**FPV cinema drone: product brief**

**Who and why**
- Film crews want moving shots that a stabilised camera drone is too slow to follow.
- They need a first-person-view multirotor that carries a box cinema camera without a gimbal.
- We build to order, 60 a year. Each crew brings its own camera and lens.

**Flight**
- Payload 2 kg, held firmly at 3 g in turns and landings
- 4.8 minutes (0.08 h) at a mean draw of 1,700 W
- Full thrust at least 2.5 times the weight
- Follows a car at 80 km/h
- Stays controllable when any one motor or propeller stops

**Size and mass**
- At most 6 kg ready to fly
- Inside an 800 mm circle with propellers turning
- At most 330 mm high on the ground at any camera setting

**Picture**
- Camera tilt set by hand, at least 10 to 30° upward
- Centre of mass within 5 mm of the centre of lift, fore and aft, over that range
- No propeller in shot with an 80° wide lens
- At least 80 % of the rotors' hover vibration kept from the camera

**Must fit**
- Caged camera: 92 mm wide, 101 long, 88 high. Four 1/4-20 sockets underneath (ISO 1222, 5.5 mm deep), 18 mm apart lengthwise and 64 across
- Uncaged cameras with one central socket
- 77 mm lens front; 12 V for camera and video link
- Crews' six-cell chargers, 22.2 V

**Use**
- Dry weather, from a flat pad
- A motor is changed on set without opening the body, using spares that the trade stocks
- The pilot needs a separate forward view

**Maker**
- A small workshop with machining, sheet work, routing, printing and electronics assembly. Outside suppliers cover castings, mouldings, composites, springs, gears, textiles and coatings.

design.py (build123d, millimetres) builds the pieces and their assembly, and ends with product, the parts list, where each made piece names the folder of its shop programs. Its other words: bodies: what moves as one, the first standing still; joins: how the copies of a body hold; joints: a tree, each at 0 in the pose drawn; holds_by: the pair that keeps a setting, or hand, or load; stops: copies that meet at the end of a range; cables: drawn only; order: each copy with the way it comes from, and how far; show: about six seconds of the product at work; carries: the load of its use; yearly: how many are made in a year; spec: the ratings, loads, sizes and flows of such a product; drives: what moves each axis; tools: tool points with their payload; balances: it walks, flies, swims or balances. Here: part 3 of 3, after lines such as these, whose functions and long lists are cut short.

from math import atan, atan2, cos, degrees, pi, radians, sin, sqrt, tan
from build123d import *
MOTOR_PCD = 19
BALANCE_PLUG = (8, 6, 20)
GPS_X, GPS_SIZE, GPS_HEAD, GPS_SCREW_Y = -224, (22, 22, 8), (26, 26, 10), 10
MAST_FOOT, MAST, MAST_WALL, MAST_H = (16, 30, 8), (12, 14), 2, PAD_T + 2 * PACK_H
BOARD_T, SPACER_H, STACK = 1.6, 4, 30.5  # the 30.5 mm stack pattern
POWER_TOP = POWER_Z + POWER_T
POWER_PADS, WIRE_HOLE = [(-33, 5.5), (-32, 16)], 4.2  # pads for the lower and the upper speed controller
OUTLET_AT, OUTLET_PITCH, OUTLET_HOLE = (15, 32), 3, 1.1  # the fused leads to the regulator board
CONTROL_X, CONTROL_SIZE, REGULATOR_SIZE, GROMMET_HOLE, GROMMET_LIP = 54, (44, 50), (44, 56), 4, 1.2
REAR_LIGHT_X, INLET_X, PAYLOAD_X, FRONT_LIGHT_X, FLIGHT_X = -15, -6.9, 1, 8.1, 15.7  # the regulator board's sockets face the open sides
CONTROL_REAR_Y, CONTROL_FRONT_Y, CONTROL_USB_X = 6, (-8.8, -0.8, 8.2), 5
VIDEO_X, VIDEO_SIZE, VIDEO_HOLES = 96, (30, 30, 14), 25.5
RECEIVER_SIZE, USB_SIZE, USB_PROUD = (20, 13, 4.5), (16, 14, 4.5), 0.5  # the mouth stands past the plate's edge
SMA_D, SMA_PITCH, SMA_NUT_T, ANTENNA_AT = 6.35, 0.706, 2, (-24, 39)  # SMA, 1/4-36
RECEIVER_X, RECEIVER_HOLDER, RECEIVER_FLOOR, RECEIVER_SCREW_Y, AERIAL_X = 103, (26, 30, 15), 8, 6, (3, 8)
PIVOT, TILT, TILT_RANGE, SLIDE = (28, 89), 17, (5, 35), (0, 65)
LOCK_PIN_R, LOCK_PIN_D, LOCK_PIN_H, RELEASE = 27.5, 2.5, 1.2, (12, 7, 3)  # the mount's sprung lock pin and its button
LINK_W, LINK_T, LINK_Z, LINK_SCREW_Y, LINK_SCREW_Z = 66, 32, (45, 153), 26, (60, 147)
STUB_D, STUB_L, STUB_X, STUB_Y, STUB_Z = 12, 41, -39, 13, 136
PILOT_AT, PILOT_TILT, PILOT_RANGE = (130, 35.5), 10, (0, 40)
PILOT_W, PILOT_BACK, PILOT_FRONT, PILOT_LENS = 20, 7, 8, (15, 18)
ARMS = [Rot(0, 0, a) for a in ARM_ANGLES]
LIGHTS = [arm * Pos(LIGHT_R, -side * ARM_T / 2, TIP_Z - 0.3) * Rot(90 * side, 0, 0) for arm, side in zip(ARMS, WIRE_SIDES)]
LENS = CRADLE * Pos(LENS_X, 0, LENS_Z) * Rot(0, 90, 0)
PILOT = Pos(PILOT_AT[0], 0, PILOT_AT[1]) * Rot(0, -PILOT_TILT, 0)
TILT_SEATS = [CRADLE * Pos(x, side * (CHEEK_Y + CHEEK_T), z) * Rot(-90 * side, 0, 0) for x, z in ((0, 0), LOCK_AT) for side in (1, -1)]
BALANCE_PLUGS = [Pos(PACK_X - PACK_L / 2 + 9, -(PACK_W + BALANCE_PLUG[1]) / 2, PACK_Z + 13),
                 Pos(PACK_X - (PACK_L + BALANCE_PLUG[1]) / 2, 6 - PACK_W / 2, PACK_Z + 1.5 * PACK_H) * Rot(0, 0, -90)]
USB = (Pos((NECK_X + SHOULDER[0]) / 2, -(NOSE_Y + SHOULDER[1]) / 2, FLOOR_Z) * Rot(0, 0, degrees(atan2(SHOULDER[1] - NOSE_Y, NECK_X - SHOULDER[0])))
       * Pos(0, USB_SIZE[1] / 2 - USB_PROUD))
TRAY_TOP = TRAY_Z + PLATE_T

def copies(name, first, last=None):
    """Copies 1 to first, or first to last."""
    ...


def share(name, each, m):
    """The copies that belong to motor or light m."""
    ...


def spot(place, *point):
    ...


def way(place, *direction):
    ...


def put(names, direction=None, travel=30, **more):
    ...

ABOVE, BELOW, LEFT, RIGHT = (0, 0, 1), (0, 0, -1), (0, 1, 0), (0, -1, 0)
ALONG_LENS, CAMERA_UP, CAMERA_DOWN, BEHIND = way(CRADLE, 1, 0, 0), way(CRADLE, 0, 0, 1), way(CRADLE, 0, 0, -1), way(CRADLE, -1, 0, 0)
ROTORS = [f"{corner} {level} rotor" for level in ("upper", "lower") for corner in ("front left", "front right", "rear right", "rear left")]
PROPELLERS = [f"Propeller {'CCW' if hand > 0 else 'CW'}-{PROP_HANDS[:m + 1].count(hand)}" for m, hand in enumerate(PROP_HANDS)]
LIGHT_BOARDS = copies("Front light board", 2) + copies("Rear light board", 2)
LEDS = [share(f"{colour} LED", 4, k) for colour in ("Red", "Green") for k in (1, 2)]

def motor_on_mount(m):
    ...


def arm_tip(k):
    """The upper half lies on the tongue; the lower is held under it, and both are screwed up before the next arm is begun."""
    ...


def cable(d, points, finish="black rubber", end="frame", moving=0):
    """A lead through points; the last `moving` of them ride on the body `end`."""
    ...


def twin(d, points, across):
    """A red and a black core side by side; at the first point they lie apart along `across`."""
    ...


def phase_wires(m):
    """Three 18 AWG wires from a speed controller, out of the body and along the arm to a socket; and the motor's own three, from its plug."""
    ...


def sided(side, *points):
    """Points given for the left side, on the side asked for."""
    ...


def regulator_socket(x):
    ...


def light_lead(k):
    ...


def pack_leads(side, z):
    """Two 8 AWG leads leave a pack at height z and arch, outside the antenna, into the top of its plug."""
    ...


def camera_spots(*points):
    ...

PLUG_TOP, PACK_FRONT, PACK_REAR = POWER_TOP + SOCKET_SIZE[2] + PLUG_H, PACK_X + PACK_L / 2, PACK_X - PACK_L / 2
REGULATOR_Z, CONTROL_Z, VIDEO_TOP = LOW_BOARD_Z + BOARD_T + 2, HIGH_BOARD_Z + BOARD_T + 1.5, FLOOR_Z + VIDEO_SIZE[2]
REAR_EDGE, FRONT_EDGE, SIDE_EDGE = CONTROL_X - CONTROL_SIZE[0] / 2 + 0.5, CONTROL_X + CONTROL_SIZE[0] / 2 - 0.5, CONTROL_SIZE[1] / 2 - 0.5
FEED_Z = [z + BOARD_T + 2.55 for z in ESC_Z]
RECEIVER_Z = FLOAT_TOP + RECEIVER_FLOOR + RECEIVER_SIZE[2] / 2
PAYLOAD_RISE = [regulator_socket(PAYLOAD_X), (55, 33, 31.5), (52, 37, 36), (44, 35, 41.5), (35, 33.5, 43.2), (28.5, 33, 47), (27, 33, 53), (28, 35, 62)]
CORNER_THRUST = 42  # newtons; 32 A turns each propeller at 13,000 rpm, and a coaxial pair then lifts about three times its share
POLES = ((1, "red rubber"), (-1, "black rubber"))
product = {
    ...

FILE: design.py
    # Supply rails
    #   22.2 V, 256 A peak (8 x 32 A): two packs, 8 AWG leads, a 180 A plug each, power board; short 10 AWG pairs to the two speed controllers
    #   22.2 V, 0.4 A: flight outlet of the power board, behind a 2 A fuse of its own, to the 5 V converter
    #   22.2 V, 2.3 A: payload outlet, behind a 4 A fuse, to the 12 V converter
    #   12 V, 3 A: a 5 A converter, to the cinema camera, the video link and the video transmitter, each behind a resettable fuse
    #   5 V, 1 A: a 3 A converter, to the flight controller (JST SH), which passes it to the receiver and the GPS; to each light board (JST GH) through a fusible 10 ohm
    # Drives and sensors
    #   upper motors 1 to 4: upper speed controller, each channel limited to 32 A (26 A rms a phase); lower motors 5 to 8: the lower one
    #     three 18 AWG wires a motor, soldered to the controller on the bench, end in a keyed socket on the arm, where the motor plugs in
    #   speed controllers: a flat eight-core lead each to the flight controller (four throttles, current, telemetry)
    #   gyro and barometer: on the flight controller; receiver, GPS and video transmitter: a serial port each
    #   pilot camera: coaxial lead to the video transmitter, which feeds the two antennas; cinema camera: SDI lead to the video link
    #   set-up: the flight controller's USB lead ends in a socket at the right of the neck
    #   cells: no fuse or cut-off lies in the motors' bus, since either would drop the aircraft; the speed controllers limit the current,
    #     and the flight controller measures the packs and sounds its buzzer when they run low
    #   stopping: the radio's arming switch stops all eight drives, which brake electrically; the plugs isolate the packs
    "cables": [
        *[wire for m in range(1, 9) for wire in phase_wires(m)],
        *[core for k in range(4) for core in light_lead(k)],
        *pack_leads(1, 60), *pack_leads(-1, 78),
        cable(2, [(PACK_REAR, -28, 42), (PACK_REAR - 4, -30, 42), (PACK_REAR - 6, -36, 42), (PACK_REAR - 1, -41, 42), spot(BALANCE_PLUGS[0], -BALANCE_PLUG[0] / 2, 0, 0)]),
        cable(2, [(PACK_REAR, -14, 86), (PACK_REAR - 4, -16, 86), (PACK_REAR - 4.5, -22, 86), spot(BALANCE_PLUGS[1], -BALANCE_PLUG[0] / 2, 0, 0)]),
        *[cable(4.5, sided(pole, *route), colour) for pole, colour in POLES for route in (
            [(*POWER_PADS[0], POWER_TOP), (-31.8, 5.4, 31), (-27, 5.2, FEED_Z[0] - 0.3), (-19, 5, FEED_Z[0])],
            [(*POWER_PADS[1], POWER_TOP), (-32, 15.5, 34), (-30, 11, 40.4), (-25.5, 6.5, FEED_Z[1]), (-19, 5, FEED_Z[1])])],
        *[core for side in (1, -1) for core in twin(1.4, sided(side, (*OUTLET_AT, POWER_TOP), (16.6, 32, 29.4), (21, 32, 30.2), (27, 33, 28.5), (37, 35, 26.5), (44, 37, 27.5),
                                                               (47, 34, 30), regulator_socket(INLET_X)), (0, side, 0))],
        cable(1.2, [(20.3, 0, 33.5), (24, 0.5, 33.7), (27.5, 3, 36.5), (29.5, 5.5, 39.3), (REAR_EDGE, CONTROL_REAR_Y, CONTROL_Z)], "grey rubber"),
        cable(1.2, [(20.3, 0, 41.1), (24, -1, 41), (28.5, -5, 40), (REAR_EDGE, -CONTROL_REAR_Y, CONTROL_Z)], "grey rubber"),
        *twin(1, [*sided(-1, regulator_socket(FLIGHT_X), (70, 31, 31), (73.5, 33, 34), (78.5, 28, 37.5), (80, 18, 39), (79, 11, CONTROL_Z)),
                  (FRONT_EDGE, CONTROL_FRONT_Y[0], CONTROL_Z)], (1, 0, 0)),
        *twin(1, [regulator_socket(FLIGHT_X), *[(x, y, REGULATOR_Z) for x, y in ((70, 32), (74.5, 35), (80, 31), (82, 23), (85, 18.5), (86, VIDEO_SIZE[1] / 2))]], (1, 0, 0)),
        cable(1.6, [(FRONT_EDGE, CONTROL_FRONT_Y[2], CONTROL_Z), (80, 8.4, CONTROL_Z + 0.4), (85, 9.5, 39.6), (88, 12, VIDEO_TOP)], "grey rubber"),
        cable(1.2, [(FRONT_EDGE, CONTROL_FRONT_Y[1], CONTROL_Z), (78.6, -1.5, 40.4), (80, -4.5, 42.6), (77.5, -6.5, 45), (72, -5, 45.7), (60, 0, 45.7),
                    (-20, 0, 45.7), (-50, 0, 44), (-61, 0.5, 42), (-66, 3, 37), (-66.8, 8, 31), (-69, 12.5, 28), (-76, 13.5, 27.8), (-84, 13.5, 27.8),
                    (-188, 13.5, 27.8), (-198, 13, 27.8), (-206, 8, 28), (-213, 1, 28.2), (-220, 0, 29.5), (GPS_X, 0, 36),
                    (GPS_X, 0, TRAY_TOP + MAST_H - GPS_SIZE[2])], "grey rubber"),
        cable(1.6, [(CONTROL_X, SIDE_EDGE, CONTROL_Z), (54.8, 28.5, 40), (60, 32, 41), (68, 28, 42), (75, 19, 43), (78, 10, 44), (80, 3.5, 47), (80.5, 2, 53), (81, 1, 60),
                    (84, 0, 66), (89, 0, RECEIVER_Z - 0.2), (RECEIVER_X - RECEIVER_SIZE[0] / 2, 0, RECEIVER_Z)], "grey rubber"),
        cable(1.2, [(RECEIVER_X + AERIAL_X[0], y, RECEIVER_Z) for y in (RECEIVER_SIZE[1] / 2, 20, 46)]),
        cable(1.2, [(RECEIVER_X + AERIAL_X[1], y, z) for y, z in ((RECEIVER_SIZE[1] / 2, RECEIVER_Z), (12, RECEIVER_Z), (20, RECEIVER_Z), (30, 67), (35.5, 59), (36, 32))]),
        cable(1.6, [(CONTROL_X + CONTROL_USB_X, -SIDE_EDGE, CONTROL_Z), (59, -29, CONTROL_Z), (61.5, -35, 38), (65, -41, 32), (69, -42, 26.5),
                    spot(USB, -USB_SIZE[0] / 2, 0, USB_SIZE[2] / 2)], "grey rubber"),
        *[cable(1.2, sided(side, (83, 13, VIDEO_TOP), (82.5, 15, 41.5), (78, 23, 45), (50, 26.5, 45.5), (0, 26.5, 45), (-14, 30, 44.5),
                           (ANTENNA_AT[0] + 2.5, ANTENNA_AT[1] - 3.6, 45))) for side in (1, -1)],
        cable(1.5, [(VIDEO_X + 5, 0, VIDEO_TOP), (VIDEO_X + 8, 0, 41), (112, 0, 41.5), (116, 0, 37), spot(PILOT, -PILOT_BACK - 3, 0, 1), spot(PILOT, -PILOT_BACK, 0, 1)],
              end="pilot camera", moving=2),
        # The two leads to the payload hang in loops that pay out as it slides
        cable(2, [*sided(-1, *PAYLOAD_RISE, (37, 42, 71), (52, 49, 76), (59, 54, 86), (48, 58, 96)), *camera_spots((-2, -62, 18), (-4, -54, 29), (-4, -45.5, 30))],
              "grey rubber", end="camera", moving=3),
        cable(2, [*PAYLOAD_RISE, (37, 42, 71), (48, 49, 80), (46, 54, 94), (32, 57, 102),
                  *camera_spots((-26, 58, 36), (-37, 53, 54), (STUB_X, 44, 58), (STUB_X, LINK_W / 2 + 5, 58))], end="camera", moving=4),
        cable(3, camera_spots((3, 46, 67), (3, 52, 67), (-3, 70, 72), (-22, 78, 85), (-36, 70, 92), (STUB_X, 61, 93), (STUB_X, 57, 93)), end="camera", moving=7),
    ],
    "order": [
        *[motor_on_mount(m) for m in range(1, 9)],
        *[{"group": f"leg {k}", "steps": [put(f"Foot-{k}"), put(f"Runner-{k}", way(ARMS[k - 1], 1, 0, 0), 60)]} for k in range(1, 5)],
        *[{"group": f"light {k}", "steps": [put(light), put(leds, way(place, 0, 0, 1), 10)]}
          for k, (light, leds, place) in enumerate(zip(LIGHT_BOARDS, LEDS, LIGHTS), 1)],
        *[{"group": f"tilt clamp {k}", "steps": [put(f"Tilt screw-{k}"), put(f"Wedge washer-{k}", way(seat, 0, 0, -1), 16)]} for k, seat in enumerate(TILT_SEATS, 1)],
        {"group": "power", "steps": [put("Power board-1"), put(copies("Battery socket", 2), ABOVE)]},
        {"group": "controller", "steps": [put("Flight controller-1"), put(copies("Grommet", 4), ABOVE, 10)]},
        {"group": "nose", "steps": [put("Pilot camera holder-1"), put(copies("Insert", 2), BELOW, 10), put("Pilot camera-1", (1, 0, 0)),
                                    put("Pilot camera screw-1", LEFT), put("Pilot camera screw-2", RIGHT)]},
        {"group": "receiver", "steps": [put("Receiver holder-1"), put(copies("Insert", 3, 4), BELOW, 10), put("Receiver-1", ABOVE)]},
        {"group": "mast", "steps": [put("GPS holder-1"), put(copies("Insert", 5, 6), BELOW, 10), put("GPS module-1", ABOVE)]},
        {"group": "roof", "steps": [
            put("Top plate-1"), put(copies("Press nut", 4), BELOW, 10), put(copies("Antenna socket", 2), BELOW), put(copies("Antenna nut", 2), ABOVE)]},
        {"group": "floating deck", "steps": [
            put("Floating plate-1"), put(copies("Cheek", 2), ABOVE), put(copies("Cheek screw", 6), BELOW),
            put("@receiver", ABOVE, 50), put(copies("Receiver holder screw", 2), BELOW),
            put(copies("Damper", 6), BELOW, 10), put(copies("Damper", 7, 12), ABOVE, 10), put(copies("Damper sleeve", 6), ABOVE, 15)]},
        {"group": "link", "steps": [
            put("Video link-1"), put("Link bracket-1", ALONG_LENS), put(copies("Lower link screw", 2) + copies("Upper link screw", 2), ALONG_LENS),
            put(copies("Stub antenna", 2), CAMERA_UP), put("Stub antenna-3", LEFT), put("Stub antenna-4", RIGHT)]},
        {"group": "payload", "steps": [
            put("Tilt cradle-1"), put("Camera plate-1", CAMERA_UP), put(copies("Camera plate screw", 6), CAMERA_UP),
            put(["Cinema camera-1", "Lens release-1"], CAMERA_UP), put(copies("Camera screw", 4), CAMERA_DOWN, 60),
            put("@link", BEHIND), put(copies("Bracket screw", 4), BEHIND, 50), put("Cage bridge-1", CAMERA_UP), put(copies("Bridge screw", 2), CAMERA_UP),
            put(["Lens-1", "Front element-1"], ALONG_LENS, turn={"at": spot(LENS, 0, 0, 0), "axis": ALONG_LENS, "angle": 60},
                aside={"Lens release-1": way(LENS, 0, 0, -LOCK_PIN_H - 0.3)})]},
        put("Bottom plate-1"), put(copies("Tail spar", 2), BELOW), put(copies("Spar screw", 4), ABOVE),
        put(copies("Standoff", 4), ABOVE), put(copies("Bottom screw", 4), BELOW),
        # Each board screw gets its first nut at once, and stands as a stud
        *[step for stud, nut in zip(copies("Power board screw", 4) + copies("Stack screw", 8), copies("Board nut", 8) + copies("Stack nut", 4))
          for step in (put(stud, BELOW), put(nut, ABOVE))],
        *[step for k in range(1, 5) for step in (
            put(f"Arm-{k}", ABOVE), put(f"@leg {k}", BELOW), put(share("Foot sleeve", 2, k), BELOW), put(share("Foot screw", 2, k), BELOW, 40))],
        # The boards come with their leads soldered on, and are plugged together while the roof is off
        put("@power", ABOVE), put(copies("Stack nut", 5, 8), ABOVE), put(copies("Short spacer", 4), ABOVE), put("Speed controller-1", ABOVE),
        put(copies("Long spacer", 4), ABOVE), put("Speed controller-2", ABOVE), put("Regulator board-1", ABOVE), put(copies("Board spacer", 4), ABOVE),
        put("@controller", ABOVE), put(copies("Stack nut", 9, 16), ABOVE),
        put(["Video transmitter-1", "USB socket-1"], ABOVE), put(copies("Transmitter screw", 4), BELOW), put("@nose", ABOVE), put(copies("Holder screw", 2), BELOW),
        *[step for k in range(1, 5) for step in arm_tip(k)],
        *[put(f"@light {k}", way(place, 0, 0, 1), 15) for k, place in enumerate(LIGHTS, 1)],
        put(copies("Wire tape", 4), in_place="wound"), put(copies("Arm sleeve", 4), in_place="wound"),
        put("@roof", ABOVE, 60), put(copies("Arm screw", 8) + copies("Top screw", 2), ABOVE),
        put("@floating deck", ABOVE, 90), put(copies("Damper washer", 6), ABOVE), put(copies("Nose damper screw", 2) + copies("Damper screw", 4), ABOVE),
        put("@payload", ABOVE, 90), *[put(f"@tilt clamp {k}", way(seat, 0, 0, 1)) for k, seat in enumerate(TILT_SEATS, 1)], put(copies("Video antenna", 2), ABOVE, 10),
        put("Battery tray-1", ABOVE), put(copies("Tray screw", 6), ABOVE), put(copies("Battery pad", 2), ABOVE),
        put("@mast", ABOVE), put(copies("GPS holder screw", 2), BELOW),
        *[put([f"Battery-{k}", f"Balance plug-{k}"], path=[[0, 0, 80], [-150, 0, 0]]) for k in (1, 2)], put(copies("Battery strap", 2), in_place="tied"),
        put(PROPELLERS[:4], ABOVE), *[put(PROPELLERS[k + 4], path=[[0, 0, -20], way(arm, 240, 0, 0)]) for k, arm in enumerate(ARMS)],  # in over the runner, then up
         put(copies("Propeller nut", 4), ABOVE), put(copies("Propeller nut", 5, 8), BELOW),
        put(copies("Battery plug", 2), ABOVE, 30),
    ],
    "show": [
        {"move": {"camera tilt": TILT_RANGE[0] - TILT, "pilot camera tilt": PILOT_RANGE[0] - PILOT_TILT, "balance slide": 25}, "seconds": 0.8},
        {"move": {"camera tilt": 13, "pilot camera tilt": 20, "balance slide": 60}, "seconds": 1.2},
        {"light": True, "seconds": 0.4},
        {"move": {name: 360 for name in ROTORS}, "seconds": 1.2},
        {"move": {name: 2880 for name in ROTORS}, "seconds": 2.8, "steady": True},
    ],
    "spec": {"grams": 5000, "volts": 22.2, "watts": 1700, "run_hours": 0.08, "size": [None, None, 263],
             "mates": [["Cinema camera-1", "1/4-20"], ["Motor shaft-1", "M5"], ["Motor base-1", f"PCD {MOTOR_PCD}"], ["Flight controller-1", f"holes {STACK}"]],
             "loads": [{"on": f"Motor mount-{k}", "newtons": CORNER_THRUST, "way": list(ABOVE)} for k in range(1, 5)]},
}
